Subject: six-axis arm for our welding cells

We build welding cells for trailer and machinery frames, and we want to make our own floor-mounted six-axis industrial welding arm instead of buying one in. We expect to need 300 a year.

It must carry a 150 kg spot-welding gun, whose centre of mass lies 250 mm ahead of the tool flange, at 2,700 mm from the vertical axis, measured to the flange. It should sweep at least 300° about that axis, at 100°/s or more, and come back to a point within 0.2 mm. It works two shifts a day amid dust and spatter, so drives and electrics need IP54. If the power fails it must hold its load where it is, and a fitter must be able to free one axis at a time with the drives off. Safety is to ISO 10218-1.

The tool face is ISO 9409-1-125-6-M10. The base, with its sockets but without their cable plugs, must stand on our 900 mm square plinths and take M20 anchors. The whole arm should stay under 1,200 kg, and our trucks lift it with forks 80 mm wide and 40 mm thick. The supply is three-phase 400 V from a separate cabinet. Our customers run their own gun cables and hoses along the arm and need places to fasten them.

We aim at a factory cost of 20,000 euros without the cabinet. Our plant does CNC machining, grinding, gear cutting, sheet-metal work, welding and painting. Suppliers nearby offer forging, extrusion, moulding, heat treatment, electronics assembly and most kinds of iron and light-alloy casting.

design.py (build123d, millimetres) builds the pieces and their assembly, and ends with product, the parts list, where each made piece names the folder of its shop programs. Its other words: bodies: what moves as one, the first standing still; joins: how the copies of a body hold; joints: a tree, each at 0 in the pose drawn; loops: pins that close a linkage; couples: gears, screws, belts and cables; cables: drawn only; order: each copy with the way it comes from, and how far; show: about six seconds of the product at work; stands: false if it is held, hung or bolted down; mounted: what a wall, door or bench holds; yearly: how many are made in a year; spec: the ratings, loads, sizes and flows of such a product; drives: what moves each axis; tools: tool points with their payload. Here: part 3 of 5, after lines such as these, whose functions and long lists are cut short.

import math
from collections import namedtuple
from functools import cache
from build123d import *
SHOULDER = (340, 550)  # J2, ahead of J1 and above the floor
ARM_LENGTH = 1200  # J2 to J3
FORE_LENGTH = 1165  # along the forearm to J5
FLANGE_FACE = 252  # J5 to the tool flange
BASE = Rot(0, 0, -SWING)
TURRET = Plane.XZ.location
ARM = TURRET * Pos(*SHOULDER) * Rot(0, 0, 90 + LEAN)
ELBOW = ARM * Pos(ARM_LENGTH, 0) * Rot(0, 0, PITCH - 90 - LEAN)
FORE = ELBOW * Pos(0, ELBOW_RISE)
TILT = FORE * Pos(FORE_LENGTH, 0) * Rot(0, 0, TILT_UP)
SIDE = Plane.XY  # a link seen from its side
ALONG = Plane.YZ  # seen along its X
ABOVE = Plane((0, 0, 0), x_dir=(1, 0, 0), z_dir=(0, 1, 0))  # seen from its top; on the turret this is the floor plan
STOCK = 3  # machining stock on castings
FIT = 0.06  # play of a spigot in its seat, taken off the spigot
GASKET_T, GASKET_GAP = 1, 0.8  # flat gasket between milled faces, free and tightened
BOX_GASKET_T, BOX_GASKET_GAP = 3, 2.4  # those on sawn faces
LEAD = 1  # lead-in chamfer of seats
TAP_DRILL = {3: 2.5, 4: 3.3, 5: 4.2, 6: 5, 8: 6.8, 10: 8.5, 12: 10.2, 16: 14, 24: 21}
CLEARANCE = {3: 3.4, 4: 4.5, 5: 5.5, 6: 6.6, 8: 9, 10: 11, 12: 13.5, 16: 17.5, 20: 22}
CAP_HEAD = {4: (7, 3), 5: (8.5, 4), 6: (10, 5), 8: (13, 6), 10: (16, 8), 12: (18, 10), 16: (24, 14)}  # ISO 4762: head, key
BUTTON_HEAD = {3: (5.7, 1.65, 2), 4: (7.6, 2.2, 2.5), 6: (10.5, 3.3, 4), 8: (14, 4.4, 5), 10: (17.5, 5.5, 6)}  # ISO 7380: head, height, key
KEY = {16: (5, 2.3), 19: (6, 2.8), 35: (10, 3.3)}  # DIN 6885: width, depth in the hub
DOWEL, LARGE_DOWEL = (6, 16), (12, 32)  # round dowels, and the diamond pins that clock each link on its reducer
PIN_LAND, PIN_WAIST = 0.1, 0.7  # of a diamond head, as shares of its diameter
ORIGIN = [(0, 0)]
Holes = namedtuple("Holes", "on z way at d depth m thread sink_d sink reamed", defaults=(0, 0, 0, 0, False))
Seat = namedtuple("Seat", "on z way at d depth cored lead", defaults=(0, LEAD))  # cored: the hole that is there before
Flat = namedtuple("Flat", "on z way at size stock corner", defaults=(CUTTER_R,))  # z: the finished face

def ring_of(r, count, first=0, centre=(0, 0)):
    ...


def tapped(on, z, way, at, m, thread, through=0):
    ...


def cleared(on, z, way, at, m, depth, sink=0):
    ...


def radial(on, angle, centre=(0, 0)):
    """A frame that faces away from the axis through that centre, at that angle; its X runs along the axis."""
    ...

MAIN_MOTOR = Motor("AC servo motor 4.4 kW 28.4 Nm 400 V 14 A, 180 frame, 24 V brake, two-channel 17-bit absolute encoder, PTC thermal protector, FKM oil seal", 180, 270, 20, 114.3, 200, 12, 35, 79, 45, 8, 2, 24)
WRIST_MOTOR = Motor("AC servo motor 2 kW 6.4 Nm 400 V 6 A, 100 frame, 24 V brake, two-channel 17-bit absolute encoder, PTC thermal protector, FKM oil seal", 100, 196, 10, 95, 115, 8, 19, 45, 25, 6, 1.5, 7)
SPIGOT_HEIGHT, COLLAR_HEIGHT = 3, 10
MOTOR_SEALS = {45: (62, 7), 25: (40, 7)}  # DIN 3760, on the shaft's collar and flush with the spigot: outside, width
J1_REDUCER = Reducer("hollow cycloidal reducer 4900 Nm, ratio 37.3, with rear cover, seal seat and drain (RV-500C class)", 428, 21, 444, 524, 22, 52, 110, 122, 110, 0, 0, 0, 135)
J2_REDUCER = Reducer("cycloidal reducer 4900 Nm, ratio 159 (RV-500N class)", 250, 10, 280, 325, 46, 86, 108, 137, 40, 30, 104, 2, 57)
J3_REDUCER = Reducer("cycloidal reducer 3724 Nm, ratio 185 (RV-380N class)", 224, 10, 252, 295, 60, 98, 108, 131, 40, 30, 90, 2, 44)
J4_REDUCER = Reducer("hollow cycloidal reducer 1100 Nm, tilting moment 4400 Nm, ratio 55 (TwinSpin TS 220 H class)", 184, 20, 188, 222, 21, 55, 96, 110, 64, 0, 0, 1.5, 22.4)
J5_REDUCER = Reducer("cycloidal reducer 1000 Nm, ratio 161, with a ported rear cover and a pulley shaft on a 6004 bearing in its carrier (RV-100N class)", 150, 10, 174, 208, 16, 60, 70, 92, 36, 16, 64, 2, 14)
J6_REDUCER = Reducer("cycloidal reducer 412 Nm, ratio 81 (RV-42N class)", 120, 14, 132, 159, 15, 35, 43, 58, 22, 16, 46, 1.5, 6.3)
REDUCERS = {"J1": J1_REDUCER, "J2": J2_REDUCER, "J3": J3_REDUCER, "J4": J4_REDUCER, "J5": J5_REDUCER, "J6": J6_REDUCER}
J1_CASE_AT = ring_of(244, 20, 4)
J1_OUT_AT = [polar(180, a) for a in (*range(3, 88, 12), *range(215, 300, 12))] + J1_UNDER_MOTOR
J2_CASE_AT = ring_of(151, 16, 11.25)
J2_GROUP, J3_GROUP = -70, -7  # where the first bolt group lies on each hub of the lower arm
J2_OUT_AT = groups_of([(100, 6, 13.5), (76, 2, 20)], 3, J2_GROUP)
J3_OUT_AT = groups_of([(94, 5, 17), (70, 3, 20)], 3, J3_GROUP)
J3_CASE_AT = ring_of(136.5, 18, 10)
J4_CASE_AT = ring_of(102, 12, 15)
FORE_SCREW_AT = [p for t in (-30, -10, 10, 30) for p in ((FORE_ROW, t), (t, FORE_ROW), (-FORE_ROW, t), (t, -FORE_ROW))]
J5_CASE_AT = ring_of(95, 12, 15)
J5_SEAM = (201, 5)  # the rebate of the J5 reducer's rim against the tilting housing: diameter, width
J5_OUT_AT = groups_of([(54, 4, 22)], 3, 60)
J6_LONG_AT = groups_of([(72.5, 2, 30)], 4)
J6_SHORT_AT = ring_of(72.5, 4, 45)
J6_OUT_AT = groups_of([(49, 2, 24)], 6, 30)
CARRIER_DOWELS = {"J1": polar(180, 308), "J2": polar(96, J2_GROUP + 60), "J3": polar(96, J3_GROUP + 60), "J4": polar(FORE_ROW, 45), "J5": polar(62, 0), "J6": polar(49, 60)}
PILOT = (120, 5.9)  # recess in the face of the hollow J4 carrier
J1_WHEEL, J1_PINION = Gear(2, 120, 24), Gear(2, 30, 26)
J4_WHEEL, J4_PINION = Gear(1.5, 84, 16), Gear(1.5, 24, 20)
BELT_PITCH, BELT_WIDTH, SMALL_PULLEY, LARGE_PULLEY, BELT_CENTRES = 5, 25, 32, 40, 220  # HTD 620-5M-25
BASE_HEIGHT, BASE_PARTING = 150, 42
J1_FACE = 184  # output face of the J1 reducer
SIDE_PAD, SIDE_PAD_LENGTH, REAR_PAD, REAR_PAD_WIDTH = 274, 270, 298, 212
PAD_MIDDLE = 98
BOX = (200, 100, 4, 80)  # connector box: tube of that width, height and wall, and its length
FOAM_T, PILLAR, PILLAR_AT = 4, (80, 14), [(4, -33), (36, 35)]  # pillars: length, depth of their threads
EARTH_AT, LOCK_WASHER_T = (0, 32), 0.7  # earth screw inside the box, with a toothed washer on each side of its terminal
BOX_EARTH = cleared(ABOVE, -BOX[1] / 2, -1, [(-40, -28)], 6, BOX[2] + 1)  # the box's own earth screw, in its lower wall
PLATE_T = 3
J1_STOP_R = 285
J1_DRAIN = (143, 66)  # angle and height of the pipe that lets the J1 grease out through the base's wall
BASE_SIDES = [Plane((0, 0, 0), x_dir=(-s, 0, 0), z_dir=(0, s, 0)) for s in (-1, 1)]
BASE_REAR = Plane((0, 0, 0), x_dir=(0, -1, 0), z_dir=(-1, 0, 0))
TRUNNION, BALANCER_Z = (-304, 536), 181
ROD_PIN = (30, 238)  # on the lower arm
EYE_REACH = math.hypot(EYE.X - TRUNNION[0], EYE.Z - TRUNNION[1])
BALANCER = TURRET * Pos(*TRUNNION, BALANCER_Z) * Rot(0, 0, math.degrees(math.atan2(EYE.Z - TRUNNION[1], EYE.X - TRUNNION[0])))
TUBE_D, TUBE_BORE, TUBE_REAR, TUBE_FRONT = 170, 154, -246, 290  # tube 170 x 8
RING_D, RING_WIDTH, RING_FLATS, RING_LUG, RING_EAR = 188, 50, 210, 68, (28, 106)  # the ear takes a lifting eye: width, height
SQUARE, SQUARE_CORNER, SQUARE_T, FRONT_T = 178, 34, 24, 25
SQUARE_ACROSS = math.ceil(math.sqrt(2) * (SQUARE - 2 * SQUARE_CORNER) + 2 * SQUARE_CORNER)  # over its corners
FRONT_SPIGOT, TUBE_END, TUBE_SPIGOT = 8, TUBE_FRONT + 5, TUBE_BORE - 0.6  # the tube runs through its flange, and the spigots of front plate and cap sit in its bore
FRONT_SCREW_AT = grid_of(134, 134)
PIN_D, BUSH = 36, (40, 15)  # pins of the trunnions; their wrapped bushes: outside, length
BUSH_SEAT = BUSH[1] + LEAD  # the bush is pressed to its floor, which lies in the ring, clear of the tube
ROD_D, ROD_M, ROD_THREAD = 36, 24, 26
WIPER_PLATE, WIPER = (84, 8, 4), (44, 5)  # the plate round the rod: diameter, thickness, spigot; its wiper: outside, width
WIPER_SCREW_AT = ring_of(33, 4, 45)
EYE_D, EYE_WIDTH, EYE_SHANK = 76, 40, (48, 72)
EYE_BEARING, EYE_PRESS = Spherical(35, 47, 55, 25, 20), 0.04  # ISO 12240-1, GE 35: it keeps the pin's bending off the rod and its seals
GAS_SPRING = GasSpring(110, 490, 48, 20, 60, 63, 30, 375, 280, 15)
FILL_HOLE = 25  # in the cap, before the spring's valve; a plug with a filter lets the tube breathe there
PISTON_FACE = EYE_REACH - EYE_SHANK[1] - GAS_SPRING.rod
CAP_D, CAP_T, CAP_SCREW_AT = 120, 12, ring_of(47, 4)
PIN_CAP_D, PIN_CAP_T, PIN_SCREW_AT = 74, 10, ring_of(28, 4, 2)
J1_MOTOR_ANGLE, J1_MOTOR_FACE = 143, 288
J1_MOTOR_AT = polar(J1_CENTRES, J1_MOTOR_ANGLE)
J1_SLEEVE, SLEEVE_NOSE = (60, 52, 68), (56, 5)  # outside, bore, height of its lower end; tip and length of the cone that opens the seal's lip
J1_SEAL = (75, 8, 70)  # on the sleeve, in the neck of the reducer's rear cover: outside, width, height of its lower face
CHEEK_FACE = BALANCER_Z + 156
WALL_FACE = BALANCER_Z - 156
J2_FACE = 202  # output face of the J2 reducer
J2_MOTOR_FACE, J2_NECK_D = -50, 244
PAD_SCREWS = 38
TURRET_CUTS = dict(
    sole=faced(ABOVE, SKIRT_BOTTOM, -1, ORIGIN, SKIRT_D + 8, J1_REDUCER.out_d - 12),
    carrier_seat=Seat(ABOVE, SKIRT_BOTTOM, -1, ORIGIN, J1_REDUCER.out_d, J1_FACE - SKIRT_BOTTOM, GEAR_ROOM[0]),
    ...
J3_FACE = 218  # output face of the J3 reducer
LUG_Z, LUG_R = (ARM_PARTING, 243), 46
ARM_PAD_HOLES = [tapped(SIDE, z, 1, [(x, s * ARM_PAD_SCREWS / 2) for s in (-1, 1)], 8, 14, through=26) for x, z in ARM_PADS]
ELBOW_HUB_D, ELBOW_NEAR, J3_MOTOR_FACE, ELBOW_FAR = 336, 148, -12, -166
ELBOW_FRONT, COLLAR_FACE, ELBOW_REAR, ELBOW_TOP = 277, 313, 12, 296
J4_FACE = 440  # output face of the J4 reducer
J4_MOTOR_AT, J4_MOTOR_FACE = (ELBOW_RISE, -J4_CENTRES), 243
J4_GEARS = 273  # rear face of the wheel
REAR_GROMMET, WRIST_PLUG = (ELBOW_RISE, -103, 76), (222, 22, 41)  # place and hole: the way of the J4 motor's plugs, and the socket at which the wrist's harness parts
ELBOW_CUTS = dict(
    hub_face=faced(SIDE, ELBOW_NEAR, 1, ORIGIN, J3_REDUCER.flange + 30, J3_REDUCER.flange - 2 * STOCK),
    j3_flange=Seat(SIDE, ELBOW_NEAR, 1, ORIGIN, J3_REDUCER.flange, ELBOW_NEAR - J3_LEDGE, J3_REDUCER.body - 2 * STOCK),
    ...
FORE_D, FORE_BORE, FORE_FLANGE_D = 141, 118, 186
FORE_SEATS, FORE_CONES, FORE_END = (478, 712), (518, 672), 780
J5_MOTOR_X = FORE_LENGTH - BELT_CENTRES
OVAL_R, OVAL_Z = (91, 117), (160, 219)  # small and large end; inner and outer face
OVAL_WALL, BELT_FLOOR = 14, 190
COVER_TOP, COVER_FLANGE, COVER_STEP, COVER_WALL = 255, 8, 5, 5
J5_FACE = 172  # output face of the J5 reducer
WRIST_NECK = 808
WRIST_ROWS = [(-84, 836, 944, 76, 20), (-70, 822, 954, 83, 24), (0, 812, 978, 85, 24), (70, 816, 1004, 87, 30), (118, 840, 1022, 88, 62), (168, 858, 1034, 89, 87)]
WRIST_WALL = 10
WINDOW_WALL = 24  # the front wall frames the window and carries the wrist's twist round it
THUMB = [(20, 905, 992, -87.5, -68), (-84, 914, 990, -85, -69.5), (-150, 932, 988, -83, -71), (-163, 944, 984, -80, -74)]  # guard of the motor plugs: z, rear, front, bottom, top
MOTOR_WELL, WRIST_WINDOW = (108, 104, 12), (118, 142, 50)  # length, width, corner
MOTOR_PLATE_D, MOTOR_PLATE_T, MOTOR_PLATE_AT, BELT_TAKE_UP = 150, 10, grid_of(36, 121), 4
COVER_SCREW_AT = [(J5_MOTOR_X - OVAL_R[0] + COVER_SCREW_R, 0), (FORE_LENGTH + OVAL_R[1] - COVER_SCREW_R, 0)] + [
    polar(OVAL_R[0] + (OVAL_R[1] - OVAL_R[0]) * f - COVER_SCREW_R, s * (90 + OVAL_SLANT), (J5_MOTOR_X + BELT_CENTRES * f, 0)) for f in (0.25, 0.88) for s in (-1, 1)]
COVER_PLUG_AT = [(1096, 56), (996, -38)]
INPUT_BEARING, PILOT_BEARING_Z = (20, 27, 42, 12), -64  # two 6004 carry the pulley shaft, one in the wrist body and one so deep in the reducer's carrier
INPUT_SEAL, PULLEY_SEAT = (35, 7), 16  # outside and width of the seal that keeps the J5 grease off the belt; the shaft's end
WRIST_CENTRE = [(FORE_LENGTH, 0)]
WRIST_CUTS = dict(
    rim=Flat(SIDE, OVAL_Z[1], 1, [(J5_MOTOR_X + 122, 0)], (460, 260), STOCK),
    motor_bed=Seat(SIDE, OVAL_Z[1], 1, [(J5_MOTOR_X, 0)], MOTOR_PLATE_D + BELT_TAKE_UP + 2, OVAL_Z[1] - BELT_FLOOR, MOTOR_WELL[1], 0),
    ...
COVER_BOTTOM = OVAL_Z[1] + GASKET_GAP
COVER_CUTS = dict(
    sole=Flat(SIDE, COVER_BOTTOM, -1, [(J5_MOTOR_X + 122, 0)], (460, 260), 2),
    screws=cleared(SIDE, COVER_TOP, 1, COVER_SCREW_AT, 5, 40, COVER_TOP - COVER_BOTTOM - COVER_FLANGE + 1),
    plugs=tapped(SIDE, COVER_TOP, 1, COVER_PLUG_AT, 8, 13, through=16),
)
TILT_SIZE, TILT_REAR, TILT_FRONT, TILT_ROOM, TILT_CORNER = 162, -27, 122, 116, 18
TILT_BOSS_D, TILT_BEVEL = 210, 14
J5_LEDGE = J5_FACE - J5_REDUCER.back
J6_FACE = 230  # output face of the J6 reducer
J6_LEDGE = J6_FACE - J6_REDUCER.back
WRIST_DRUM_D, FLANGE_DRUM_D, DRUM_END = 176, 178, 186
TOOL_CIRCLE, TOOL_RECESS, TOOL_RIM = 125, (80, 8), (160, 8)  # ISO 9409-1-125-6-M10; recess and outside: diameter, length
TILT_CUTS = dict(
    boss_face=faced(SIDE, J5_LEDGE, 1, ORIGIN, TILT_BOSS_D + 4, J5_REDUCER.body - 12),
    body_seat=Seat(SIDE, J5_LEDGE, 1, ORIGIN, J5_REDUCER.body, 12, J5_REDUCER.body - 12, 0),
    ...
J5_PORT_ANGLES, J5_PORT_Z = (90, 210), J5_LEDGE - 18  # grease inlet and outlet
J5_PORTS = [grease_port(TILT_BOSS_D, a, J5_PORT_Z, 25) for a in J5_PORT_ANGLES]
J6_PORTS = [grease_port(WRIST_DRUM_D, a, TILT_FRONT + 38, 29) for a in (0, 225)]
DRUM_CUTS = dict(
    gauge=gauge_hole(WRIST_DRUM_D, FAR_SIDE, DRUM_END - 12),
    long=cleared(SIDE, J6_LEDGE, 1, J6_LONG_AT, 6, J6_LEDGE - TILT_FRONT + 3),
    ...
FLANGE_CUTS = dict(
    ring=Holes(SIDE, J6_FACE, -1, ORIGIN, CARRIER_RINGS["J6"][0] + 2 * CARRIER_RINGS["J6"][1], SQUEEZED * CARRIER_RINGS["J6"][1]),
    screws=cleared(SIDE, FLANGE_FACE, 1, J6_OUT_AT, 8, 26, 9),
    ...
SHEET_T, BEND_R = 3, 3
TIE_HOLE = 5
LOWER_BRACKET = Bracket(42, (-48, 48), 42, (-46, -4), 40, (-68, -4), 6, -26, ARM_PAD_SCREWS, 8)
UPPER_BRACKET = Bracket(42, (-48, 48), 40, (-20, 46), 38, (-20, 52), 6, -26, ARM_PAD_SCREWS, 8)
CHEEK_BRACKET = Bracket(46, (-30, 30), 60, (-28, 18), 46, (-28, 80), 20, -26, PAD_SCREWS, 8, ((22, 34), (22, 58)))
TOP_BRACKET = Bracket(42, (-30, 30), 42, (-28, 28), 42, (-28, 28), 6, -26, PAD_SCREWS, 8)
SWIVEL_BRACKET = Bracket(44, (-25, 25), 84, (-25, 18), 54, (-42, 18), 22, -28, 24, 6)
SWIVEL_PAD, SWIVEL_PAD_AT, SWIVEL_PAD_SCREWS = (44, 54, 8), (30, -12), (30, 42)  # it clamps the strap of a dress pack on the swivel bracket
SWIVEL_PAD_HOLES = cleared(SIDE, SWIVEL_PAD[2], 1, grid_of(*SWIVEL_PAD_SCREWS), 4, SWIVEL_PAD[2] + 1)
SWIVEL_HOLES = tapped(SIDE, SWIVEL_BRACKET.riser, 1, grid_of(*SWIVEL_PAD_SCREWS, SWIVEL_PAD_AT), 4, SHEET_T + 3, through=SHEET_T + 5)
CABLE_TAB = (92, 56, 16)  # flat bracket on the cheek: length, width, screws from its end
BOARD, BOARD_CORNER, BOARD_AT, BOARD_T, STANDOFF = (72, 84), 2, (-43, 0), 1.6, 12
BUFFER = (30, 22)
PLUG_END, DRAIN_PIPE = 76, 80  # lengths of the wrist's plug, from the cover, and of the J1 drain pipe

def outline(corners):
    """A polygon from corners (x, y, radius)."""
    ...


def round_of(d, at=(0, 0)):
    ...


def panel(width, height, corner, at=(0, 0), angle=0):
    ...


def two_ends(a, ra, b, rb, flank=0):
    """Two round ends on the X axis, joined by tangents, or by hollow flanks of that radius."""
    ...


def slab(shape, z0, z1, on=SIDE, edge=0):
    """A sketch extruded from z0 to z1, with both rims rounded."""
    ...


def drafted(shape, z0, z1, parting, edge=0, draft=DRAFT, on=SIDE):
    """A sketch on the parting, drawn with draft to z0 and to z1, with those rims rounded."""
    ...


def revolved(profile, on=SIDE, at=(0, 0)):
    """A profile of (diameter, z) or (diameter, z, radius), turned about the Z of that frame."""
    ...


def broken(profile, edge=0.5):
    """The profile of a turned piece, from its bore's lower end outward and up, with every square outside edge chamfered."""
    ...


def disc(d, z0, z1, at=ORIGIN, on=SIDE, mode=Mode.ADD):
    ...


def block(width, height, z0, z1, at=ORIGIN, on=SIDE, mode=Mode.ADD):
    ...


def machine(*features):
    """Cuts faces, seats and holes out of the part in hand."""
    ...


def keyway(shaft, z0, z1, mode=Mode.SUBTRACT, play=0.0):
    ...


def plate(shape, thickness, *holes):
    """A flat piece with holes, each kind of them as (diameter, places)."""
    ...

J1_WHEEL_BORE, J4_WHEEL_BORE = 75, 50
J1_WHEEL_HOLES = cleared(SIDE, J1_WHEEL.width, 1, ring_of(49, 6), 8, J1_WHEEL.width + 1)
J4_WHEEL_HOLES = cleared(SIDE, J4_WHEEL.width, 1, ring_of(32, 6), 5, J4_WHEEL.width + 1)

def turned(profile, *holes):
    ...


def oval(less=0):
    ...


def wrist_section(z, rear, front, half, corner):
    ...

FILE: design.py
def wrist_outside():
    with BuildPart() as wrist:
        add(drafted(oval(), OVAL_Z[0], OVAL_Z[1] + STOCK, OVAL_Z[1] + STOCK, 4, 1.1))
        loft([wrist_section(*row) for row in WRIST_ROWS], ruled=True)
        add(revolved([(0, FORE_END - STOCK), (FORE_FLANGE_D - 2, FORE_END - STOCK), (FORE_FLANGE_D - 2, WRIST_NECK, 3), (156, WRIST_NECK + 2, 4), (140, WRIST_NECK + 40), (0, WRIST_NECK + 40)], ALONG))
        loft([Pos(0, 0, z) * panel(front - rear, top - bottom, 2.5, ((rear + front) / 2, (bottom + top) / 2)) for z, rear, front, bottom, top in THUMB], ruled=True)
        add(drafted(oval(OVAL_WALL), BELT_FLOOR + STOCK, OVAL_Z[1] + 4, OVAL_Z[1] + 4, draft=2), mode=Mode.SUBTRACT)
    return wrist.part


def wrist_room():
    """The well of the J5 motor, the way from the forearm, and the window toward the tilting housing."""
    with BuildPart() as room:
        loft([wrist_section(z + 2 * (z < 0), rear + 16, front - WINDOW_WALL, half - WRIST_WALL - 4, corner - WRIST_WALL) for z, rear, front, half, corner in WRIST_ROWS[1:5]], ruled=True)
        add(slab(panel(*MOTOR_WELL, (J5_MOTOR_X, 0)), 60, OVAL_Z[1] + 6))
        add(slab(panel(*WRIST_WINDOW, (0, 13)), 920, 1030, ALONG))
        disc(FORE_BORE - 6, FORE_END - 6, 860, on=ALONG)
    return room.part


@cache
def cast_wrist_body():
    with BuildPart() as wrist:
        add(wrist_outside())
        add(wrist_room(), mode=Mode.SUBTRACT)
    return wrist.part


def make_wrist_body():
    with BuildPart() as wrist:
        add(cast_wrist_body())
        machine(*WRIST_CUTS.values())
    return wrist.part


@cache
def cast_oval_cover():
    bottom = COVER_BOTTOM - COVER_CUTS["sole"].stock
    with BuildPart() as cover:
        add(drafted(oval(), bottom, COVER_BOTTOM + COVER_FLANGE, bottom, 2, 3))
        add(drafted(oval(COVER_STEP), COVER_BOTTOM, COVER_TOP, COVER_BOTTOM, 7, 4))
        add(drafted(oval(OVAL_WALL + 2), bottom - 1, COVER_TOP - COVER_WALL, bottom - 1, 4, 3), mode=Mode.SUBTRACT)
        add([drafted(round_of(20, at), COVER_TOP - 10, COVER_TOP - 2, COVER_TOP - 2, draft=8) for at in COVER_PLUG_AT])
    return cover.part


def make_oval_cover():
    with BuildPart() as cover:
        add(cast_oval_cover())
        machine(*COVER_CUTS.values())
    return cover.part


def make_cover_gasket():
    with BuildPart() as gasket:
        add(plate(oval(0.5), GASKET_T, (CLEARANCE[5], COVER_SCREW_AT)))
        add(slab(oval(OVAL_WALL), 0, GASKET_T), mode=Mode.SUBTRACT)
    return gasket.part


MOTOR_PLATE_HOLES = tapped(SIDE, MOTOR_PLATE_T, 1, ring_of(WRIST_MOTOR.circle / 2, 4, 45), 8, MOTOR_PLATE_T + 3, through=MOTOR_PLATE_T + 6)


def motor_plate_outline():
    """Its slots slacken the belt for fitting."""
    with BuildSketch() as sketch:
        Circle(MOTOR_PLATE_D / 2)
        Circle(WRIST_MOTOR.spigot / 2 + 0.2, mode=Mode.SUBTRACT)
        with Locations(MOTOR_PLATE_AT):
            SlotCenterToCenter(BELT_TAKE_UP, 7.5, mode=Mode.SUBTRACT)
    return sketch.sketch


def make_motor_plate():
    with BuildPart() as piece:
        add(slab(motor_plate_outline(), 0, MOTOR_PLATE_T))
        machine(MOTOR_PLATE_HOLES)
    return piece.part


def tilt_outside():
    half, side = TILT_SIZE / 2, TILT_SIZE / 2 - 1.6
    section = [(0, -half, 0), (half, -side, TILT_CORNER), (half, side, TILT_CORNER), (0, half, 0), (-half, side, TILT_CORNER), (-half, -side, TILT_CORNER)]
    with BuildPart() as tilt:
        add(slab(outline(section), TILT_REAR, TILT_FRONT + STOCK, ALONG))
        for s in (1, -1):
            split(bisect_by=Plane((TILT_REAR + TILT_BEVEL, s * half, 0), z_dir=(-1, s, 0)), keep=Keep.BOTTOM)
        add(revolved([(0, 60), (TILT_SIZE - 6, 64), (TILT_BOSS_D, 88, 5), (TILT_BOSS_D, J5_LEDGE + STOCK), (0, J5_LEDGE + STOCK)]))
    return tilt.part


def tilt_rooms():
    """That of the J6 motor, and that of the J5 reducer's rear."""
    return [slab(panel(TILT_ROOM, TILT_ROOM, 16), TILT_REAR - 4, TILT_FRONT + 6, ALONG), revolved([(0, 75), (J5_REDUCER.body - 14, 75, 1), (J5_REDUCER.body - 12, J5_LEDGE + 4), (0, J5_LEDGE + 4)])]


@cache
def cast_tilt_housing():
    with BuildPart() as tilt:
        add(tilt_outside())
        add(tilt_rooms(), mode=Mode.SUBTRACT)
    return tilt.part


def make_tilt_housing():
    with BuildPart() as tilt:
        add(cast_tilt_housing())
        machine(*TILT_CUTS.values(), *J5_PORTS)
    return tilt.part


DRUM_PROFILE = broken([(50, TILT_FRONT + 5), (WRIST_MOTOR.spigot, TILT_FRONT + 5), (WRIST_MOTOR.spigot, TILT_FRONT + 1.14), (WRIST_MOTOR.spigot + 4.2, TILT_FRONT + 1.14), (WRIST_MOTOR.spigot + 4.2, TILT_FRONT), (WRIST_DRUM_D, TILT_FRONT),
                       (WRIST_DRUM_D, DRUM_END), (J6_REDUCER.flange + 1, DRUM_END), (J6_REDUCER.flange + 1, J6_LEDGE), (J6_REDUCER.body + 4.2, J6_LEDGE), (J6_REDUCER.body + 4.2, J6_LEDGE - 1.14), (J6_REDUCER.body, J6_LEDGE - 1.14),
                       (J6_REDUCER.body, DRUM_END - 2), (118, DRUM_END - 2), (118, TILT_FRONT + 28), (50, TILT_FRONT + 28)], 1)
FLANGE_PROFILE = broken([(0, J6_FACE), (J6_REDUCER.out_d, J6_FACE), (J6_REDUCER.out_d, J6_FACE - 12), (J6_REDUCER.flange + 5, J6_FACE - 12), (J6_REDUCER.flange + 5, DRUM_END + 1), (FLANGE_DRUM_D, DRUM_END + 1),
                         (FLANGE_DRUM_D, FLANGE_FACE - TOOL_RIM[1]), (TOOL_RIM[0], FLANGE_FACE - TOOL_RIM[1]), (TOOL_RIM[0], FLANGE_FACE), (TOOL_RECESS[0], FLANGE_FACE), (TOOL_RECESS[0], FLANGE_FACE - TOOL_RECESS[1]), (0, FLANGE_FACE - TOOL_RECESS[1])], 1)


def make_wrist_drum():
    return turned(DRUM_PROFILE, *DRUM_CUTS.values(), *J6_PORTS)


def make_tool_flange():
    return turned(FLANGE_PROFILE, *FLANGE_CUTS.values())


# ================================================================ balancer (each piece along its Z)
TUBE_PROFILE = [(TUBE_BORE, TUBE_REAR), (TUBE_D, TUBE_REAR), (TUBE_D, TUBE_END), (TUBE_BORE, TUBE_END)]
END_CAP_PROFILE = broken([(0, TUBE_REAR - 14), (TUBE_D - 14, TUBE_REAR - 14), (TUBE_D, TUBE_REAR - 7), (TUBE_D, TUBE_REAR), (TUBE_SPIGOT, TUBE_REAR), (TUBE_SPIGOT, TUBE_REAR + 4), (0, TUBE_REAR + 4)])
END_CAP_VENT = Holes(SIDE, TUBE_REAR + 4, 1, ORIGIN, FILL_HOLE, 27)
RING_CUTS = [(Flat(ABOVE, way * RING_FLATS / 2, way, ORIGIN, (RING_LUG + 24, RING_WIDTH + 24), 2), Seat(ABOVE, way * RING_FLATS / 2, way, ORIGIN, BUSH[0], BUSH_SEAT)) for way in (1, -1)]
RING_EYE = tapped(ALONG, RING_EAR[1], 1, ORIGIN, 8, 12)
SQUARE_HOLES = tapped(SIDE, SQUARE_T, 1, FRONT_SCREW_AT, 12, SQUARE_T + 4, through=SQUARE_T + 8)
FRONT_PROFILE = [(GAS_SPRING.nose, LEAD), (GAS_SPRING.nose + 2 * LEAD, 0), (TUBE_SPIGOT - 2 * LEAD, 0), (TUBE_SPIGOT, LEAD), (TUBE_SPIGOT, FRONT_SPIGOT), (SQUARE_ACROSS + 2, FRONT_SPIGOT), (SQUARE_ACROSS + 2, FRONT_T),
                 (GAS_SPRING.nose + 2 * LEAD, FRONT_T), (GAS_SPRING.nose, FRONT_T - LEAD)]
FRONT_CUTS = dict(spring=cleared(SIDE, FRONT_T, 1, WIPER_SCREW_AT, 6, FRONT_T + 1), corners=cleared(SIDE, FRONT_T, 1, FRONT_SCREW_AT, 12, FRONT_T - FRONT_SPIGOT + 1))
WIPER_FLOOR = WIPER_PLATE[1] - WIPER[1]
WIPER_PROFILE = broken([(ROD_D + 1, -WIPER_PLATE[2]), (GAS_SPRING.nose - FIT, -WIPER_PLATE[2]), (GAS_SPRING.nose - FIT, 0), (WIPER_PLATE[0], 0), WIPER_PLATE[:2], (WIPER[0], WIPER_PLATE[1]),
                        (WIPER[0], WIPER_FLOOR), (ROD_D + 1, WIPER_FLOOR)], 0.8)
WIPER_HOLES = cleared(SIDE, WIPER_PLATE[1], 1, WIPER_SCREW_AT, 6, WIPER_PLATE[1] + 1)
EYE_LOCK = tapped(ABOVE, -EYE_SHANK[0] / 2, -1, [(18 - EYE_SHANK[1], 0)], 8, 18, through=22)  # a set screw locks the rod
EYE_CUTS = dict(
    way=Seat(SIDE, EYE_WIDTH / 2, 1, ORIGIN, EYE_BEARING.d - 5, EYE_WIDTH + 0.5, 0, 0),
    seat=Seat(SIDE, EYE_WIDTH / 2, 1, ORIGIN, EYE_BEARING.d - EYE_PRESS, (EYE_WIDTH + EYE_BEARING.outer) / 2, EYE_BEARING.d - 5),
    thread=Holes(ALONG, -EYE_SHANK[1], -1, ORIGIN, TAP_DRILL[ROD_M], ROD_THREAD + 11, ROD_M, ROD_THREAD + 5),
)
TRUNNION_SHOULDER = CHEEK_FACE - BALANCER_Z - RING_FLATS / 2 - 0.3
TRUNNION_LENGTH = TRUNNION_SHOULDER + BUSH_SEAT - 0.5

TRUNNION_PROFILE = broken([(0, -TRUNNION_LENGTH), (PIN_D - FIT, -TRUNNION_LENGTH), (PIN_D - FIT, -TRUNNION_SHOULDER), (50 - FIT, -TRUNNION_SHOULDER), (50 - FIT, 0), (CAP_D, 0), (CAP_D, CAP_T - 3),
                           (CAP_D - 6, CAP_T), (56, CAP_T), (50, CAP_T + 4), (0, CAP_T + 4)], 1)
TRUNNION_HOLES = cleared(SIDE, CAP_T, 1, CAP_SCREW_AT, 8, CAP_T + 1)
PIN_LENGTH = LUG_Z[1] - BALANCER_Z + EYE_WIDTH / 2
ROD_PIN_PROFILE = broken([(0, -PIN_LENGTH), (EYE_BEARING.bore - FIT, -PIN_LENGTH), (EYE_BEARING.bore - FIT, 0), (PIN_CAP_D, 0), (PIN_CAP_D, PIN_CAP_T), (0, PIN_CAP_T)], 1)
ROD_PIN_HOLES = cleared(SIDE, PIN_CAP_T, 1, PIN_SCREW_AT, 6, PIN_CAP_T + 1)


def make_balancer_tube():
    return turned(TUBE_PROFILE)


def make_balancer_cap():
    return turned(END_CAP_PROFILE, END_CAP_VENT)


def ring_outline():
    with BuildSketch() as sketch:
        Circle(RING_D / 2)
        Rectangle(RING_LUG, RING_FLATS + 4)
        Rectangle(RING_EAR[1], RING_EAR[0], align=(Align.MIN, Align.CENTER))
        fillet([v for v in sketch.vertices() if math.hypot(v.X, v.Y) < RING_D / 2 + 1 and v.Y], 8)
        Circle(TUBE_D / 2 + 0.15, mode=Mode.SUBTRACT)
    return sketch.sketch


def make_trunnion_ring():
    with BuildPart() as ring:
        add(slab(ring_outline(), -RING_WIDTH / 2, RING_WIDTH / 2))
        machine(*RING_CUTS[0], *RING_CUTS[1], RING_EYE)
    return ring.part


def flange_blank(thickness=SQUARE_T):
    return plate(panel(SQUARE, SQUARE, SQUARE_CORNER), thickness, (TUBE_D + 0.3, ORIGIN))


def make_balancer_flange():
    with BuildPart() as flange:
        add(flange_blank())
        machine(SQUARE_HOLES)
    return flange.part


def make_front_plate():
    with BuildPart() as front:
        add(slab(panel(SQUARE, SQUARE, SQUARE_CORNER), 0, FRONT_T))
        add(revolved(FRONT_PROFILE), mode=Mode.INTERSECT)
        machine(*FRONT_CUTS.values())
    return front.part


def make_wiper_plate():
    return turned(WIPER_PROFILE, WIPER_HOLES)


def eye_outline():
    with BuildSketch() as sketch:
        Circle(EYE_D / 2)
        Rectangle(EYE_SHANK[1], EYE_SHANK[0], align=(Align.MAX, Align.CENTER))
        fillet(sketch.vertices().filter_by_position(Axis.X, -EYE_D / 2, -1), 12)
    return sketch.sketch


def make_rod_eye():
    with BuildPart() as eye:
        add(slab(eye_outline(), -EYE_WIDTH / 2, EYE_WIDTH / 2))
        machine(*EYE_CUTS.values(), EYE_LOCK)
    return eye.part


def make_trunnion_pin():
    return turned(TRUNNION_PROFILE, TRUNNION_HOLES)


def make_rod_pin():
    return turned(ROD_PIN_PROFILE, ROD_PIN_HOLES)


def tube(bore, d, z0, z1):
    return turned([(bore, z0), (d, z0), (d, z1), (bore, z1)])


# ================================================================ cable brackets
def bracket_foot(b):
    """The foot, up to where its bend begins."""
    return outline([(-b.foot, b.foot_y[0], b.corner), (-BEND_R - SHEET_T, b.foot_y[0], 0), (-BEND_R - SHEET_T, b.foot_y[1], 0), (-b.foot, b.foot_y[1], b.corner)])


def bracket_top(b):
    with BuildSketch() as sketch:
        add(outline([(BEND_R, b.top_y[0], 0), (b.top, b.top_y[0], 4), (b.top, b.top_y[1], 4), (BEND_R, b.top_y[1], 0)]))
        for at in b.ties:
            add(round_of(TIE_HOLE, at), mode=Mode.SUBTRACT)
    return sketch.sketch


def bracket_holes(b):
    return [(b.screw_x, s * b.screws / 2) for s in (-1, 1)]


def bracket(b):
    t, r = SHEET_T, BEND_R
    section = outline([(-r - t - 1, 0, 0), (0, 0, r + t), (0, b.riser - t, r), (r + 1, b.riser - t, 0), (r + 1, b.riser, 0), (-t, b.riser, r + t), (-t, t, r), (-r - t - 1, t, 0)])
    with BuildPart() as piece:
        add(slab(section, -b.riser_y[1], -b.riser_y[0], Plane.XZ))
        add(plate(bracket_foot(b), t, (CLEARANCE[b.m], bracket_holes(b))))
        add(slab(bracket_top(b), b.riser - t, b.riser))
    return piece.part


def make_lower_bracket():
    return bracket(LOWER_BRACKET)


def make_upper_bracket():
    return bracket(UPPER_BRACKET)


def make_cheek_bracket():
    return bracket(CHEEK_BRACKET)


def make_top_bracket():
    return bracket(TOP_BRACKET)


def make_swivel_bracket():
    with BuildPart() as piece:
        add(bracket(SWIVEL_BRACKET))
        machine(SWIVEL_HOLES)
    return piece.part


def swivel_pad_blank():
    return plate(panel(*SWIVEL_PAD[:2], 4), SWIVEL_PAD[2])


def make_swivel_pad():
    with BuildPart() as pad:
        add(swivel_pad_blank())
        machine(SWIVEL_PAD_HOLES)
    return pad.part


def make_cable_tab():
    return plate(panel(*CABLE_TAB[:2], 4, (CABLE_TAB[2] - CABLE_TAB[0] / 2, 0)), SHEET_T, (CLEARANCE[8], [(0, s * PAD_SCREWS / 2) for s in (-1, 1)]))


# ================================================================ bought parts
@cache
def cap_screw(m, length):
    """ISO 4762."""
    head, key = CAP_HEAD[m]
    with BuildPart() as screw:
        add(revolved([(0, -length), (m - 1.2, -length), (m, 0.6 - length), (m, 0), (head, 0), (head, 0.9 * m), (0.88 * head, m), (0, m)]))
        with BuildSketch(Plane.XY.offset(m)):
            RegularPolygon(key / 2, 6, major_radius=False)
        extrude(amount=-0.55 * m, mode=Mode.SUBTRACT)
    return screw.part


@cache
def button_screw(m, length):
    """ISO 7380."""
    head, height, key = BUTTON_HEAD[m]
    with BuildPart() as screw:
        add(revolved([(0, -length), (0.8 * m, -length), (m, 0.1 * m - length), (m, 0), (head, 0), (head, 0.15 * height), (0.8 * head, 0.65 * height, height), (0.46 * head, height), (0, height)]))
        with BuildSketch(Plane.XY.offset(height)):
            RegularPolygon(key / 2, 6, major_radius=False)
        extrude(amount=-0.6 * height, mode=Mode.SUBTRACT)
    return screw.part


@cache
def set_screw(m, length):
    """ISO 4026."""
    with BuildPart() as screw:
        add(revolved([(0, -length), (m - 1.2, -length), (m, 0.6 - length), (m, 0), (0, 0)]))
        with BuildSketch():
            RegularPolygon(m / 4, 6, major_radius=False)
        extrude(amount=-0.39 * m, mode=Mode.SUBTRACT)
    return screw.part


@cache
def diamond_pin(d, length):
    """Its shank is pressed into the link. Its head bears on two lands, on its Y: it clocks the link, leaves the centring to the spigot, and lets the holes stray 0.2 along its X."""
    shank, land, waist = length / 2 - 1, PIN_LAND * d / 2, PIN_WAIST * d / 2
    with BuildSketch() as relief:
        Circle(d)
        Polygon((waist, 0), (land, d / 2), (-land, d / 2), (-waist, 0), (-land, -d / 2), (land, -d / 2), align=None, mode=Mode.SUBTRACT)
    with BuildPart() as pin:
        add(revolved(broken([(0, 0), (d, 0), (d, shank), (d - FIT, shank), (d - FIT, length), (0, length)], d / 10)))
        add(slab(relief.sketch, shank, length), mode=Mode.SUBTRACT)
    return pin.part


@cache
def o_ring(bore, cord):
    with BuildPart() as ring:
        Torus((bore + cord) / 2, cord / 2)
    return ring.part


def motor_bearing_size(m):
    """Bore, outside and width; and where the front and the rear one begin."""
    d, width = {45: (85, 19), 25: (47, 12)}[m.collar]
    return m.collar, d, width, -6 - width, -round(0.6 * m.length) - width


def motor_plugs(m):
    """Where the power and the encoder plug end, and the way that they face."""
    if m.frame > 100:
        return [((x, m.frame / 2 + 24, z - m.length), (0, 1, 0)) for x, z in ((20, 95), (-20, 32))]
    return [((x, 22, -m.length - 14), (0, 0, -1)) for x in (22, -22)]


@cache
def motor_case(m):
    half, flat, notch = m.frame / 2, 0.27 * m.frame, 0.42 * m.frame
    _, seat, width, front, rear = motor_bearing_size(m)
    room = 0.86 * m.frame
    quarter = [(half, flat), (notch, flat), (flat, notch), (flat, half)]
    section = [(*p, 0) for turn in (lambda x, y: (x, y), lambda x, y: (-y, x), lambda x, y: (-x, -y), lambda x, y: (y, -x)) for p in (turn(*q) for q in quarter)]
    with BuildPart() as case:
        add(slab(panel(m.frame, m.frame, m.frame / 10), -m.flange, 0))
        disc(m.spigot - FIT, 0, SPIGOT_HEIGHT)
        add(slab(outline(section), -m.length, -m.flange))
        disc(CLEARANCE[m.m], -m.flange, 0, ring_of(m.circle / 2, 4, 45), mode=Mode.SUBTRACT)
        for end, way in motor_plugs(m):
            disc(m.frame / 9 + 14, -28 if m.frame > 100 else -16, 0, on=Plane(end, z_dir=way))
        add(revolved([(0, 6 - m.length), (room, 6 - m.length), (room, rear), (seat, rear), (seat, rear + width), (room, rear + width), (room, front - 6), (seat, front - 6), (seat, -6), (m.collar + 0.2, -6),
                      (m.collar + 0.2, SPIGOT_HEIGHT), (0, SPIGOT_HEIGHT)]), mode=Mode.SUBTRACT)
        machine(Seat(SIDE, SPIGOT_HEIGHT, 1, ORIGIN, *MOTOR_SEALS[m.collar], lead=0.5))
    return case.part


def motor_seal(place, m):
    outside, width = MOTOR_SEALS[m.collar]
    return at_z(place, SPIGOT_HEIGHT - width) * shaft_seal(m.collar, outside, width)


@cache
def motor_stator(m):
    _, _, width, front, rear = motor_bearing_size(m)
    return tube(m.frame / 2 + 1, 0.86 * m.frame, rear + width + 6, front - 10)


@cache
def motor_rotor(m):
    _, _, width, front, rear = motor_bearing_size(m)
    journal, shoulder, low, high = m.collar - FIT, m.collar + 8, rear + width + 0.1, front - 0.1
    with BuildPart() as rotor:
        add(revolved([(0, 16 - m.length), (10, 16 - m.length), (10, -0.84 * m.length), (journal, -0.84 * m.length), (journal, low), (shoulder, low), (shoulder, low + 10), (m.frame / 2, low + 10), (m.frame / 2, high - 14),
                      (shoulder, high - 14), (shoulder, high), (journal, high), (journal, COLLAR_HEIGHT), (m.shaft - 0.02, COLLAR_HEIGHT), (m.shaft - 0.02, m.reach - 1), (m.shaft - 2, m.reach), (0, m.reach)]))
        keyway(m.shaft, COLLAR_HEIGHT + 3, m.reach - 3, Mode.ADD, 0.04)
        disc(m.end_m, m.reach - 2.5 * m.end_m, m.reach, mode=Mode.SUBTRACT)
    return rotor.part


@cache
def motor_bearing(m):
    bore, d, width, _, _ = motor_bearing_size(m)
    return tube(bore, d, 0, width)


@cache
def motor_brake(m):
    return tube(m.collar + 1, 0.8 * m.frame, -0.83 * m.length, motor_bearing_size(m)[4])


@cache
def motor_encoder(m):
    return turned([(0, 6 - m.length), (48, 6 - m.length), (48, 26 - m.length), (10.5, 26 - m.length), (10.5, 15 - m.length), (0, 15 - m.length)])


def main_bearing_size(r):
    """Bore, outside and width of a reducer's angular-contact bearings; and where the front and the rear one begin."""
    d, section = r.body - 16, round(6 + r.body / 40)
    width = min(round(1.3 * section), (r.end - r.lip - 6) // 3)
    return d - 2 * section, d, width, -r.lip - 5 - width, -r.end


CASE_SCREWS = {J1_REDUCER: (J1_CASE_AT, 16, 0), J2_REDUCER: (J2_CASE_AT, 12, 13), J3_REDUCER: (J3_CASE_AT, 10, 11), J4_REDUCER: (J4_CASE_AT, 8, 9), J5_REDUCER: (J5_CASE_AT, 8, 9), J6_REDUCER: (J6_LONG_AT + J6_SHORT_AT, 6, 7)}
CARRIER_THREADS = {J1_REDUCER: (J1_OUT_AT, 16, 32, 0), J2_REDUCER: (J2_OUT_AT, 12, 26, J2_GROUP + 60), J3_REDUCER: (J3_OUT_AT, 12, 26, J3_GROUP + 60), J4_REDUCER: (FORE_SCREW_AT, 8, 19, 0),
                   J5_REDUCER: (J5_OUT_AT, 10, 20, 0), J6_REDUCER: (J6_OUT_AT, 8, 13, 0)}  # places, thread, depth, and the angle of the first crank


def case_holes(r):
    at, m, sink = CASE_SCREWS[r]
    return cleared(SIDE, -r.front, 1, at, m, r.back - r.front, sink)


J1_COVER_D = J1_REDUCER.body - 4
J1_DRAIN_PORT = Holes(radial(SIDE, J1_DRAIN[0]), J1_COVER_D / 2, 1, [(J1_DRAIN[1] - J1_FACE, 0)], 10, 11)


def j1_cover():
    """The pan under the J1 reducer, whose neck holds the seal of the sleeve: its profile outside, from the neck's top, and inside, back to there; and its drain."""
    (seat, width, height), end, floor = J1_SEAL, -J1_REDUCER.end, -J1_REDUCER.length - 1
    shoulder, way = height + width - J1_FACE, J1_SLEEVE[0] + 4
    outside = [(way, shoulder + 3), (way, shoulder), (seat, shoulder), (seat, floor + 5), (seat + 21, floor - 4), (J1_COVER_D - 6, floor - 4), (J1_COVER_D, floor - 1), (J1_COVER_D, end)]
    return outside, [(J1_COVER_D - 20, end), (J1_COVER_D - 20, floor), (seat + 29, floor), (seat + 11, floor + 9), (seat + 11, shoulder + 3)], [J1_DRAIN_PORT]


def j5_cover():
    """The cap over the J5 spur gears, with a window before each grease port."""
    d, end, floor = main_bearing_size(J5_REDUCER)[1], -J5_REDUCER.end, -J5_REDUCER.length - 0.5
    windows = [Holes(radial(SIDE, a), d / 2 + 2, 1, [(J5_PORT_Z - J5_FACE, 0)], 10, 10) for a in J5_PORT_ANGLES]
    return [(0, floor - 1.5), (d - 8, floor - 1.5), (d + 2, end - 1.5), (d + 8, end - 1.5), (d + 8, end)], [(d - 12, floor), (0, floor)], windows


def reducer_case(r):
    bore, d, width, front, rear = main_bearing_size(r)
    nose = [(r.body, -r.front), (r.body, -r.lip - 1)] if r.front > r.lip + 1 else []
    outside, inside, ports = j1_cover() if r is J1_REDUCER else j5_cover() if r is J5_REDUCER else ([], [], [])  # a housing closes each of the others
    rim = [(J5_SEAM[0], -r.back), (J5_SEAM[0], J5_SEAM[1] - r.back), (r.flange - FIT, J5_SEAM[1] - r.back)] if r is J5_REDUCER else [(r.flange - FIT, -r.back)]
    return turned([*outside, (r.body - FIT - 2, -r.end), (r.body - FIT, 1 - r.end), (r.body - FIT, -r.back), *rim, (r.flange - FIT, -r.front), *nose, (d, -r.lip - 1),
                   (d, front), (bore + 4, front), (bore + 4, rear + width), (d, rear + width), (d, -r.end), *inside], case_holes(r), *ports)


def reducer_carrier(axis):
    r, dowel = REDUCERS[axis], LARGE_DOWEL if axis in ("J1", "J2", "J3") else DOWEL
    barrel, (at, m, depth, first) = main_bearing_size(r)[0] - FIT, CARRIER_THREADS[r]
    plate_end = -r.end - round(0.35 * (r.length - r.end)) if r.crank else -r.length
    with BuildPart() as carrier:
        add(revolved([(r.bore, plate_end), (r.body - 30, plate_end), (r.body - 30, -r.end - 0.1), (barrel, -r.end - 0.1), (barrel, -r.lip - 0.9), (r.out_d - FIT, -r.lip - 0.9), (r.out_d - FIT, -1), (r.out_d - FIT - 2, 0), (r.bore, 0)]))
        disc(m, -depth, 0, at, mode=Mode.SUBTRACT)
        disc(dowel[0], -dowel[1] / 2, 0, [CARRIER_DOWELS[axis]], mode=Mode.SUBTRACT)
        if r.crank:  # the three crankshafts and their spur gears
            cranks = ring_of((r.pinion + r.crank) / 2 + 0.5, 3, first)
            disc(r.crank, -r.length, round((r.length - r.end) / 2) - r.length, cranks)
            disc(0.35 * r.crank, -r.length, plate_end, cranks)
            disc(0.3 * r.crank, -6, 0, cranks, mode=Mode.SUBTRACT)
        else:  # the room of the centre gear's teeth
            disc(r.bore + 21, -70.1, -49.9, mode=Mode.SUBTRACT)
        if r is J4_REDUCER:
            disc(PILOT[0], -PILOT[1], 0, mode=Mode.SUBTRACT)
        if r is J5_REDUCER:
            disc(INPUT_BEARING[2], PILOT_BEARING_Z, 0, mode=Mode.SUBTRACT)
    return carrier.part


@cache
def main_bearing(r):
    bore, d, width, _, _ = main_bearing_size(r)
    return tube(bore, d, 0, width)


def reducer_seal(r):
    """Its lip is drawn free, and so stands into the carrier that it presses on."""
    bore, d, _, _, _ = main_bearing_size(r)
    return tube(bore - 0.15 * (d - bore), d, -r.lip - 5, -r.lip - 1)


DRAW_GRIP = {35: 54, 19: 14}  # from the motor shaft's end to the head of the screw that draws an input gear on


def input_gear(r, m):
    """It comes with the reducer and is keyed to the motor's shaft, in the motor's frame."""
    hub, end = round(1.5 * m.shaft), m.reach + DRAW_GRIP[m.shaft]
    with BuildPart() as gear:
        add(revolved([(m.shaft, COLLAR_HEIGHT), (hub, COLLAR_HEIGHT), (hub, m.reach + m.shaft // 5), (r.pinion, m.reach + m.shaft // 5), (r.pinion, end), (CLEARANCE[m.end_m], end), (CLEARANCE[m.end_m], m.reach + 0.5), (m.shaft, m.reach + 0.5)]))
        keyway(m.shaft, COLLAR_HEIGHT, m.reach)
    return gear.part


J1_GEARS = J1_MOTOR_FACE - MAIN_MOTOR.reach - 1  # underside of the J1 wheel and pinion
J1_HUB_FACE, J4_HUB_FACE = J1_GEARS - J1_FACE, J4_GEARS + J4_WHEEL.width - J4_FACE
PULLEY_Z = BELT_FLOOR + COLLAR_HEIGHT, BELT_FLOOR + WRIST_MOTOR.reach + 1
J5_SHAFT_END = PULLEY_Z[1] - 1 - J5_FACE


def j1_centre_gear():
    run, z, spigot = J1_REDUCER.bore - FIT, J1_HUB_FACE, J1_WHEEL_BORE - FIT
    return turned([(64, -100), (run, -100), (run, -70), (run + 20, -70), (run + 20, -50), (run, -50), (run, 1), (124, 1), (124, z), (spigot, z), (spigot, z + 12), (64, z + 12)], Holes(SIDE, z, 1, J1_WHEEL_HOLES.at, 8, 14))


def j4_centre_gear():
    run, z, spigot = J4_REDUCER.bore - FIT, J4_HUB_FACE, J4_WHEEL_BORE - FIT
    return turned([(42, z - 10), (spigot, z - 10), (spigot, z), (76, z), (76, z + 16), (run, z + 16), (run, -70), (run + 20, -70), (run + 20, -50), (run, -50), (run, -8), (42, -8)], Holes(SIDE, z, -1, J4_WHEEL_HOLES.at, 5, 14))


def pulley_key():
    width, depth = KEY[PULLEY_SEAT]
    with BuildPart() as key:
        block(width, width - 0.04, J5_SHAFT_END - 31, J5_SHAFT_END - 3, [((PULLEY_SEAT - width) / 2 + depth - 0.3, 0)])
    return key.part


def j5_input_shaft():
    """Its collar lies between the two bearings, and the pulley bears on its shoulder."""
    d, rear, shoulder = INPUT_BEARING[0], PILOT_BEARING_Z + INPUT_BEARING[3] + 0.1, PULLEY_Z[0] - J5_FACE
    with BuildPart() as shaft:
        add(revolved([(0, -J5_REDUCER.length), (J5_REDUCER.pinion, -J5_REDUCER.length), (J5_REDUCER.pinion, PILOT_BEARING_Z - 2), (d - FIT, PILOT_BEARING_Z - 1), (d - FIT, rear), (26, rear), (26, 0), (d, 0), (d, shoulder - 2),
                      (d - 1, shoulder), (PULLEY_SEAT, shoulder), (PULLEY_SEAT, J5_SHAFT_END - 1), (PULLEY_SEAT - 2, J5_SHAFT_END), (0, J5_SHAFT_END)]))
        add(pulley_key(), mode=Mode.SUBTRACT)
        disc(6, J5_SHAFT_END - 15, J5_SHAFT_END, mode=Mode.SUBTRACT)
    return shaft.part


def pulley_d(teeth):
    return teeth * BELT_PITCH / math.pi - 1.14


def pulley(teeth, bore, flanged):
    """The belt is laid between the small pulley's flanges, and slides onto the large one from its side."""
    low, high = PULLEY_Z
    with BuildPart() as wheel:
        disc(pulley_d(teeth), low + 3, high - 3)
        disc(3.2, low + 3, high - 3, ring_of(pulley_d(teeth) / 2 - 0.6, teeth), mode=Mode.SUBTRACT)
        for z in (low + 1, high - 3) * flanged:
            disc(pulley_d(teeth) + 8, z, z + 2)
        disc(26, low, high)
        disc(bore, low, high, mode=Mode.SUBTRACT)
        keyway(bore, low, high)
    return wheel.part


def belt():
    middle = sum(PULLEY_Z) / 2
    band = lambda more: slab(two_ends(J5_MOTOR_X, pulley_d(SMALL_PULLEY) / 2 + more, FORE_LENGTH, pulley_d(LARGE_PULLEY) / 2 + more), middle - BELT_WIDTH / 2, middle + BELT_WIDTH / 2)
    with BuildPart() as loop:
        add(band(1.8))
        add(band(0), mode=Mode.SUBTRACT)
    return loop.part


def gas_cylinder():
    """Its face lies on z = 0. The gas fills the jacket and the rod's side of the piston; the other side breathes through the rear, beside the valve."""
    g = GAS_SPRING
    floor = -g.guide - g.stroke - g.piston
    profile = [(0, -g.length - 14), (16, -g.length - 14), (16, -g.length), (g.d, -g.length), (g.d, 0), (g.nose - FIT, 0), (g.nose - FIT, g.nose_length), (ROD_D, g.nose_length), (ROD_D, -g.guide), (g.bore, -g.guide), (g.bore, floor), (0, floor)]
    return turned(broken(profile, LEAD), Holes(SIDE, 0, 1, WIPER_SCREW_AT, 6, g.thread), Holes(SIDE, floor, 1, [(g.bore / 3, 0)], 10, g.length + floor))


def gas_rod():
    g = GAS_SPRING
    return turned(broken([(0, -g.piston), (g.bore - FIT, -g.piston), (g.bore - FIT, 0), (ROD_D - FIT, 0), (ROD_D - FIT, g.rod), (ROD_M, g.rod), (ROD_M, g.rod + ROD_THREAD), (0, g.rod + ROD_THREAD)], LEAD))


def eye_ball():
    with BuildPart() as ring:
        add(tube(EYE_BEARING.bore, EYE_BEARING.d, -EYE_BEARING.inner / 2, EYE_BEARING.inner / 2))
        Sphere((EYE_BEARING.ball - FIT) / 2, mode=Mode.INTERSECT)
    return ring.part


def eye_race():
    with BuildPart() as ring:
        Cylinder(EYE_BEARING.d / 2, EYE_BEARING.outer)
        Sphere(EYE_BEARING.ball / 2, mode=Mode.SUBTRACT)
    return ring.part


def vent_plug():
    return turned([(12, -14), (FILL_HOLE - 1, -14), (FILL_HOLE + 0.6, -10), (FILL_HOLE + 0.6, 0), (FILL_HOLE + 7, 0), (FILL_HOLE + 5, 3), (12, 3)])


def socket(hole):
    """A round panel socket with its thread through the plate, which lies from z = -3 to 0."""
    return turned([(0, -20), (hole - 1, -20), (hole - 1, 0), (hole + 6, 0), (hole + 6, 4), (hole - 1, 4), (hole - 1, 30), (hole - 5, 30), (hole - 5, 14), (0, 14)])


def cable_plug(hole):
    """Its nut is screwed onto the socket."""
    return turned([(0, 14.5), (hole - 5.2, 14.5), (hole - 5.2, 30), (hole - 1, 30), (hole - 1, 14), (hole + 6, 14), (hole + 6, 40), (hole + 1, 42), (hole + 1, 60), (30, 68), (30, PLUG_END), (0, PLUG_END)])


def hex_nut(m, flats, z0, z1):
    with BuildPart() as nut:
        with BuildSketch(Plane.XY.offset(z0)):
            RegularPolygon(flats / 2, 6, major_radius=False, rotation=30)
            Circle(m / 2, mode=Mode.SUBTRACT)
        extrude(amount=z1 - z0)
    return nut.part


def socket_nut(hole):
    return hex_nut(hole - 1, hole + 5, -PLATE_T - 5, -PLATE_T)


def pillar():
    length, thread = PILLAR
    with BuildPart() as post:
        add(hex_nut(6, 10, 0, length))
        disc(6, thread, length - thread)
    return post.part


def drain_pipe():
    with BuildPart() as pipe:
        add(revolved([(6, -8), (10, -8), (10, 0), (14, 0), (14, DRAIN_PIPE), (10, DRAIN_PIPE), (10, DRAIN_PIPE - 12), (6, DRAIN_PIPE - 14)]))
        add(hex_nut(10, 17, DRAIN_PIPE - 10, DRAIN_PIPE))
    return pipe.part


def buffer():
    d, height = BUFFER
    return turned([(0, -10), (8, -10), (8, 0), (d, 0), (d - 3, height, 3), (0, height)])


def button_cap():
    """Its membrane lies below its rim, so that only a finger presses it; a lip holds it in the plate."""
    return turned([(10, -PLATE_T - 1), (14.4, -PLATE_T - 1), (14.4, -PLATE_T), (13.4, -PLATE_T), (13.4, 0), (17, 0), (17, 3), (12, 3), (12, 0.5), (0, 0.5), (0, 5.4 - STANDOFF), (4, 5.4 - STANDOFF), (4, -0.5), (10, -0.5)])


def grommet(hole, sheet, *ways):
    """It is split, and grips the cables in its ways, each (diameter, place); a lip on each side holds it in the sheet."""
    profile = [(0, -8), (hole - 2, -8), (hole + 3, -sheet - 1), (hole + 3, -sheet), (hole + 0.4, -sheet), (hole + 0.4, 0), (hole + 8, 0), (hole + 4, 4), (0, 4)]
    return turned(profile, *(Holes(SIDE, 4, 1, [at], d, 13) for d, at in ways))


def harness_clamp(c):
    return plate(panel(c.length, c.width, min(c.width / 2 - 1, 30)), c.thickness, (c.bundle, ORIGIN), (CLEARANCE[6], [(s * c.screws / 2, 0) for s in (-1, 1)]))


def cable_clip(c):
    middle = [(-c.reach, c.bundle / 2 + SHEET_T)]
    with BuildPart() as clip:
        add(plate(panel(c.reach + 12, 20, 1, (6 - c.reach / 2, 0)), SHEET_T, (CLEARANCE[8], ORIGIN)))
        disc(c.bundle + 2 * SHEET_T - 0.4, -10, 10, middle, Plane.XZ)
        disc(c.bundle, -11, 11, middle, Plane.XZ, Mode.SUBTRACT)
    return clip.part


def ring_terminal():
    with BuildPart() as terminal:
        add(plate(two_ends(0, 6, 10, 2), 1, (6.4, ORIGIN)))
        disc(5, 8, 17, [(0, 2.6)], ALONG)
    return terminal.part


@cache
def shaft_seal(shaft, outside, width):
    """Lip and rubber jacket are drawn free, and so stand into shaft and seat."""
    return turned([(shaft + 2, 0), (outside + 0.25, 0), (outside + 0.25, width), (shaft + 2, width), (shaft - 0.8, 0.7 * width)])


# ================================================================ places
def at_z(frame, z, way=1, at=(0, 0), on=SIDE):
    """A place on that frame's axis, with its Z that way."""
    return frame * on.location * Pos(*at, z) * Rot(0 if way > 0 else 180, 0, 0)


def heads(frame, holes, grip=0):
    """Where the heads of screws bear: in the counterbores of these holes, or that far above them."""
    return [at_z(frame, holes.z + holes.way * (grip - holes.sink), holes.way, p, holes.on) for p in holes.at]


def floors(frame, holes):
    """Where dowels stand in these holes."""
    return heads(frame, holes, -holes.depth)


def pin_place(frame, holes, centre=(0, 0)):
    """Where a diamond pin stands in this hole, with its X away from the centre that it clocks about."""
    (x, y), = holes.at
    return floors(frame, holes)[0] * Rot(0, 0, holes.way * math.degrees(math.atan2(y - centre[1], x - centre[0])))


def motor_screws(place, m):
    return [at_z(place, -m.flange, -1, p) for p in ring_of(m.circle / 2, 4, 45)]


def motor_bearings(place, m):
    return [at_z(place, z) for z in motor_bearing_size(m)[3:]]


def main_bearings(place, r):
    return [at_z(place, z) for z in main_bearing_size(r)[3:]]


FORE_AXIS, TILT_AXIS, BALANCER_AXIS = (frame * ALONG.location for frame in (FORE, TILT, BALANCER))
J1_CASE, J1_OUT = at_z(BASE, J1_FACE), at_z(TURRET, J1_FACE, on=ABOVE)
J2_CASE, J2_OUT = at_z(TURRET, J2_FACE, at=SHOULDER), at_z(ARM, J2_FACE)
J3_CASE, J3_OUT = at_z(ELBOW, J3_FACE), at_z(ARM, J3_FACE, at=(ARM_LENGTH, 0))
J4_CASE = at_z(FORE_AXIS, J4_FACE)
J5_CASE, J5_OUT = at_z(TILT, J5_FACE), at_z(FORE, J5_FACE, at=WRIST_CENTRE[0])
J6_CASE = at_z(TILT_AXIS, J6_FACE)
M1 = at_z(TURRET, J1_MOTOR_FACE, -1, J1_MOTOR_AT, ABOVE) * Rot(0, 0, -90)
M2 = at_z(TURRET, J2_MOTOR_FACE, at=SHOULDER) * Rot(0, 0, 90)
M3 = at_z(ELBOW, J3_MOTOR_FACE) * Rot(0, 0, 180)
M4 = at_z(ELBOW, J4_MOTOR_FACE, at=J4_MOTOR_AT, on=ALONG) * Rot(0, 0, 180)
M5 = at_z(FORE, BELT_FLOOR, at=(J5_MOTOR_X, 0)) * Rot(0, 0, 90)
M6 = at_z(TILT_AXIS, TILT_FRONT) * Rot(0, 0, -90)
R1, R4 = M1 * Rot(0, 0, 90 - J1_MOTOR_ANGLE + 180 / J1_PINION.teeth), M4 * Rot(0, 0, 180 / J4_PINION.teeth)  # the rotors, with their pinions in mesh
J1_INPUT = J1_OUT * Rot(0, 0, J1_MOTOR_ANGLE)
J1_WHEEL_PLACE, J4_WHEEL_PLACE = at_z(J1_INPUT, J1_HUB_FACE), at_z(FORE_AXIS, J4_GEARS)
POCKET_PLACES = [at_z(BASE, SIDE_PAD, at=(0, PAD_MIDDLE), on=on) for on in BASE_SIDES]
BOX_PLACE = at_z(BASE, REAR_PAD, at=(0, PAD_MIDDLE), on=BASE_REAR)
BOX_DEPTH = BOX[3] + 2 * BOX_GASKET_GAP + PLATE_T
PLATE_PLACE = at_z(BOX_PLACE, BOX_DEPTH)  # the connector plate's outer face
CLAMP_PLACE = at_z(PLATE_PLACE, -PLATE_T - PILLAR[0])  # the clamp plate's face toward the sockets
EARTH_PLACE = BOX_PLACE * Pos(*EARTH_AT, LOCK_WASHER_T) * Rot(0, 0, 180)
BOX_TUBE_PLACE = at_z(BOX_PLACE, BOX_GASKET_GAP)
BOX_EARTH_PLACE = at_z(heads(BOX_TUBE_PLACE, BOX_EARTH)[0], -BOX[2] - LOCK_WASHER_T, -1) * Rot(0, 0, 180)  # under its terminal, inside the box
DRAIN_PLACE = heads(J1_CASE, J1_DRAIN_PORT)[0]
BOARD_PLACE = at_z(PLATE_PLACE, -STANDOFF - BOARD_T, at=BOARD_AT)
STOP_PLACE = BASE * Pos(-J1_STOP_R, 0, BASE_HEIGHT) * Rot(0, 0, 90)

TRUNNION_PLACES = [at_z(TURRET, CHEEK_FACE, 1, TRUNNION), at_z(TURRET, WALL_FACE, -1, TRUNNION)]
ROD_PIN_PLACE = at_z(ARM, LUG_Z[1], at=ROD_PIN)
FRONT_PLACE, ROD_PLACE = at_z(BALANCER_AXIS, TUBE_FRONT), at_z(BALANCER_AXIS, PISTON_FACE)
WIPER_PLACE, EYE_PLACE = at_z(FRONT_PLACE, FRONT_T), BALANCER * Pos(EYE_REACH, 0)
REAR_COVER_PLACE = at_z(ELBOW, ELBOW_REAR - PLATE_T, on=ALONG)
WRIST_PLUG_PLACE = at_z(REAR_COVER_PLACE, 0, -1, WRIST_PLUG[:2])
MOTOR_PLATE_PLACE = at_z(FORE, BELT_FLOOR, at=(J5_MOTOR_X, 0))
SHAFT_ENDS = [at_z(R4, WRIST_MOTOR.reach + 1), at_z(M5, WRIST_MOTOR.reach + 1), at_z(J5_OUT, J5_SHAFT_END + 1)]
BRACKET_HOLES = [(TURRET, TURRET_CUTS["pads"]), *((ARM, holes) for holes in ARM_PAD_HOLES), (ELBOW, ELBOW_CUTS["bracket"]), (TURRET, TURRET_CUTS["clip"]), (TILT, TILT_CUTS["clip"]), (ELBOW, ELBOW_CUTS["clip"])]
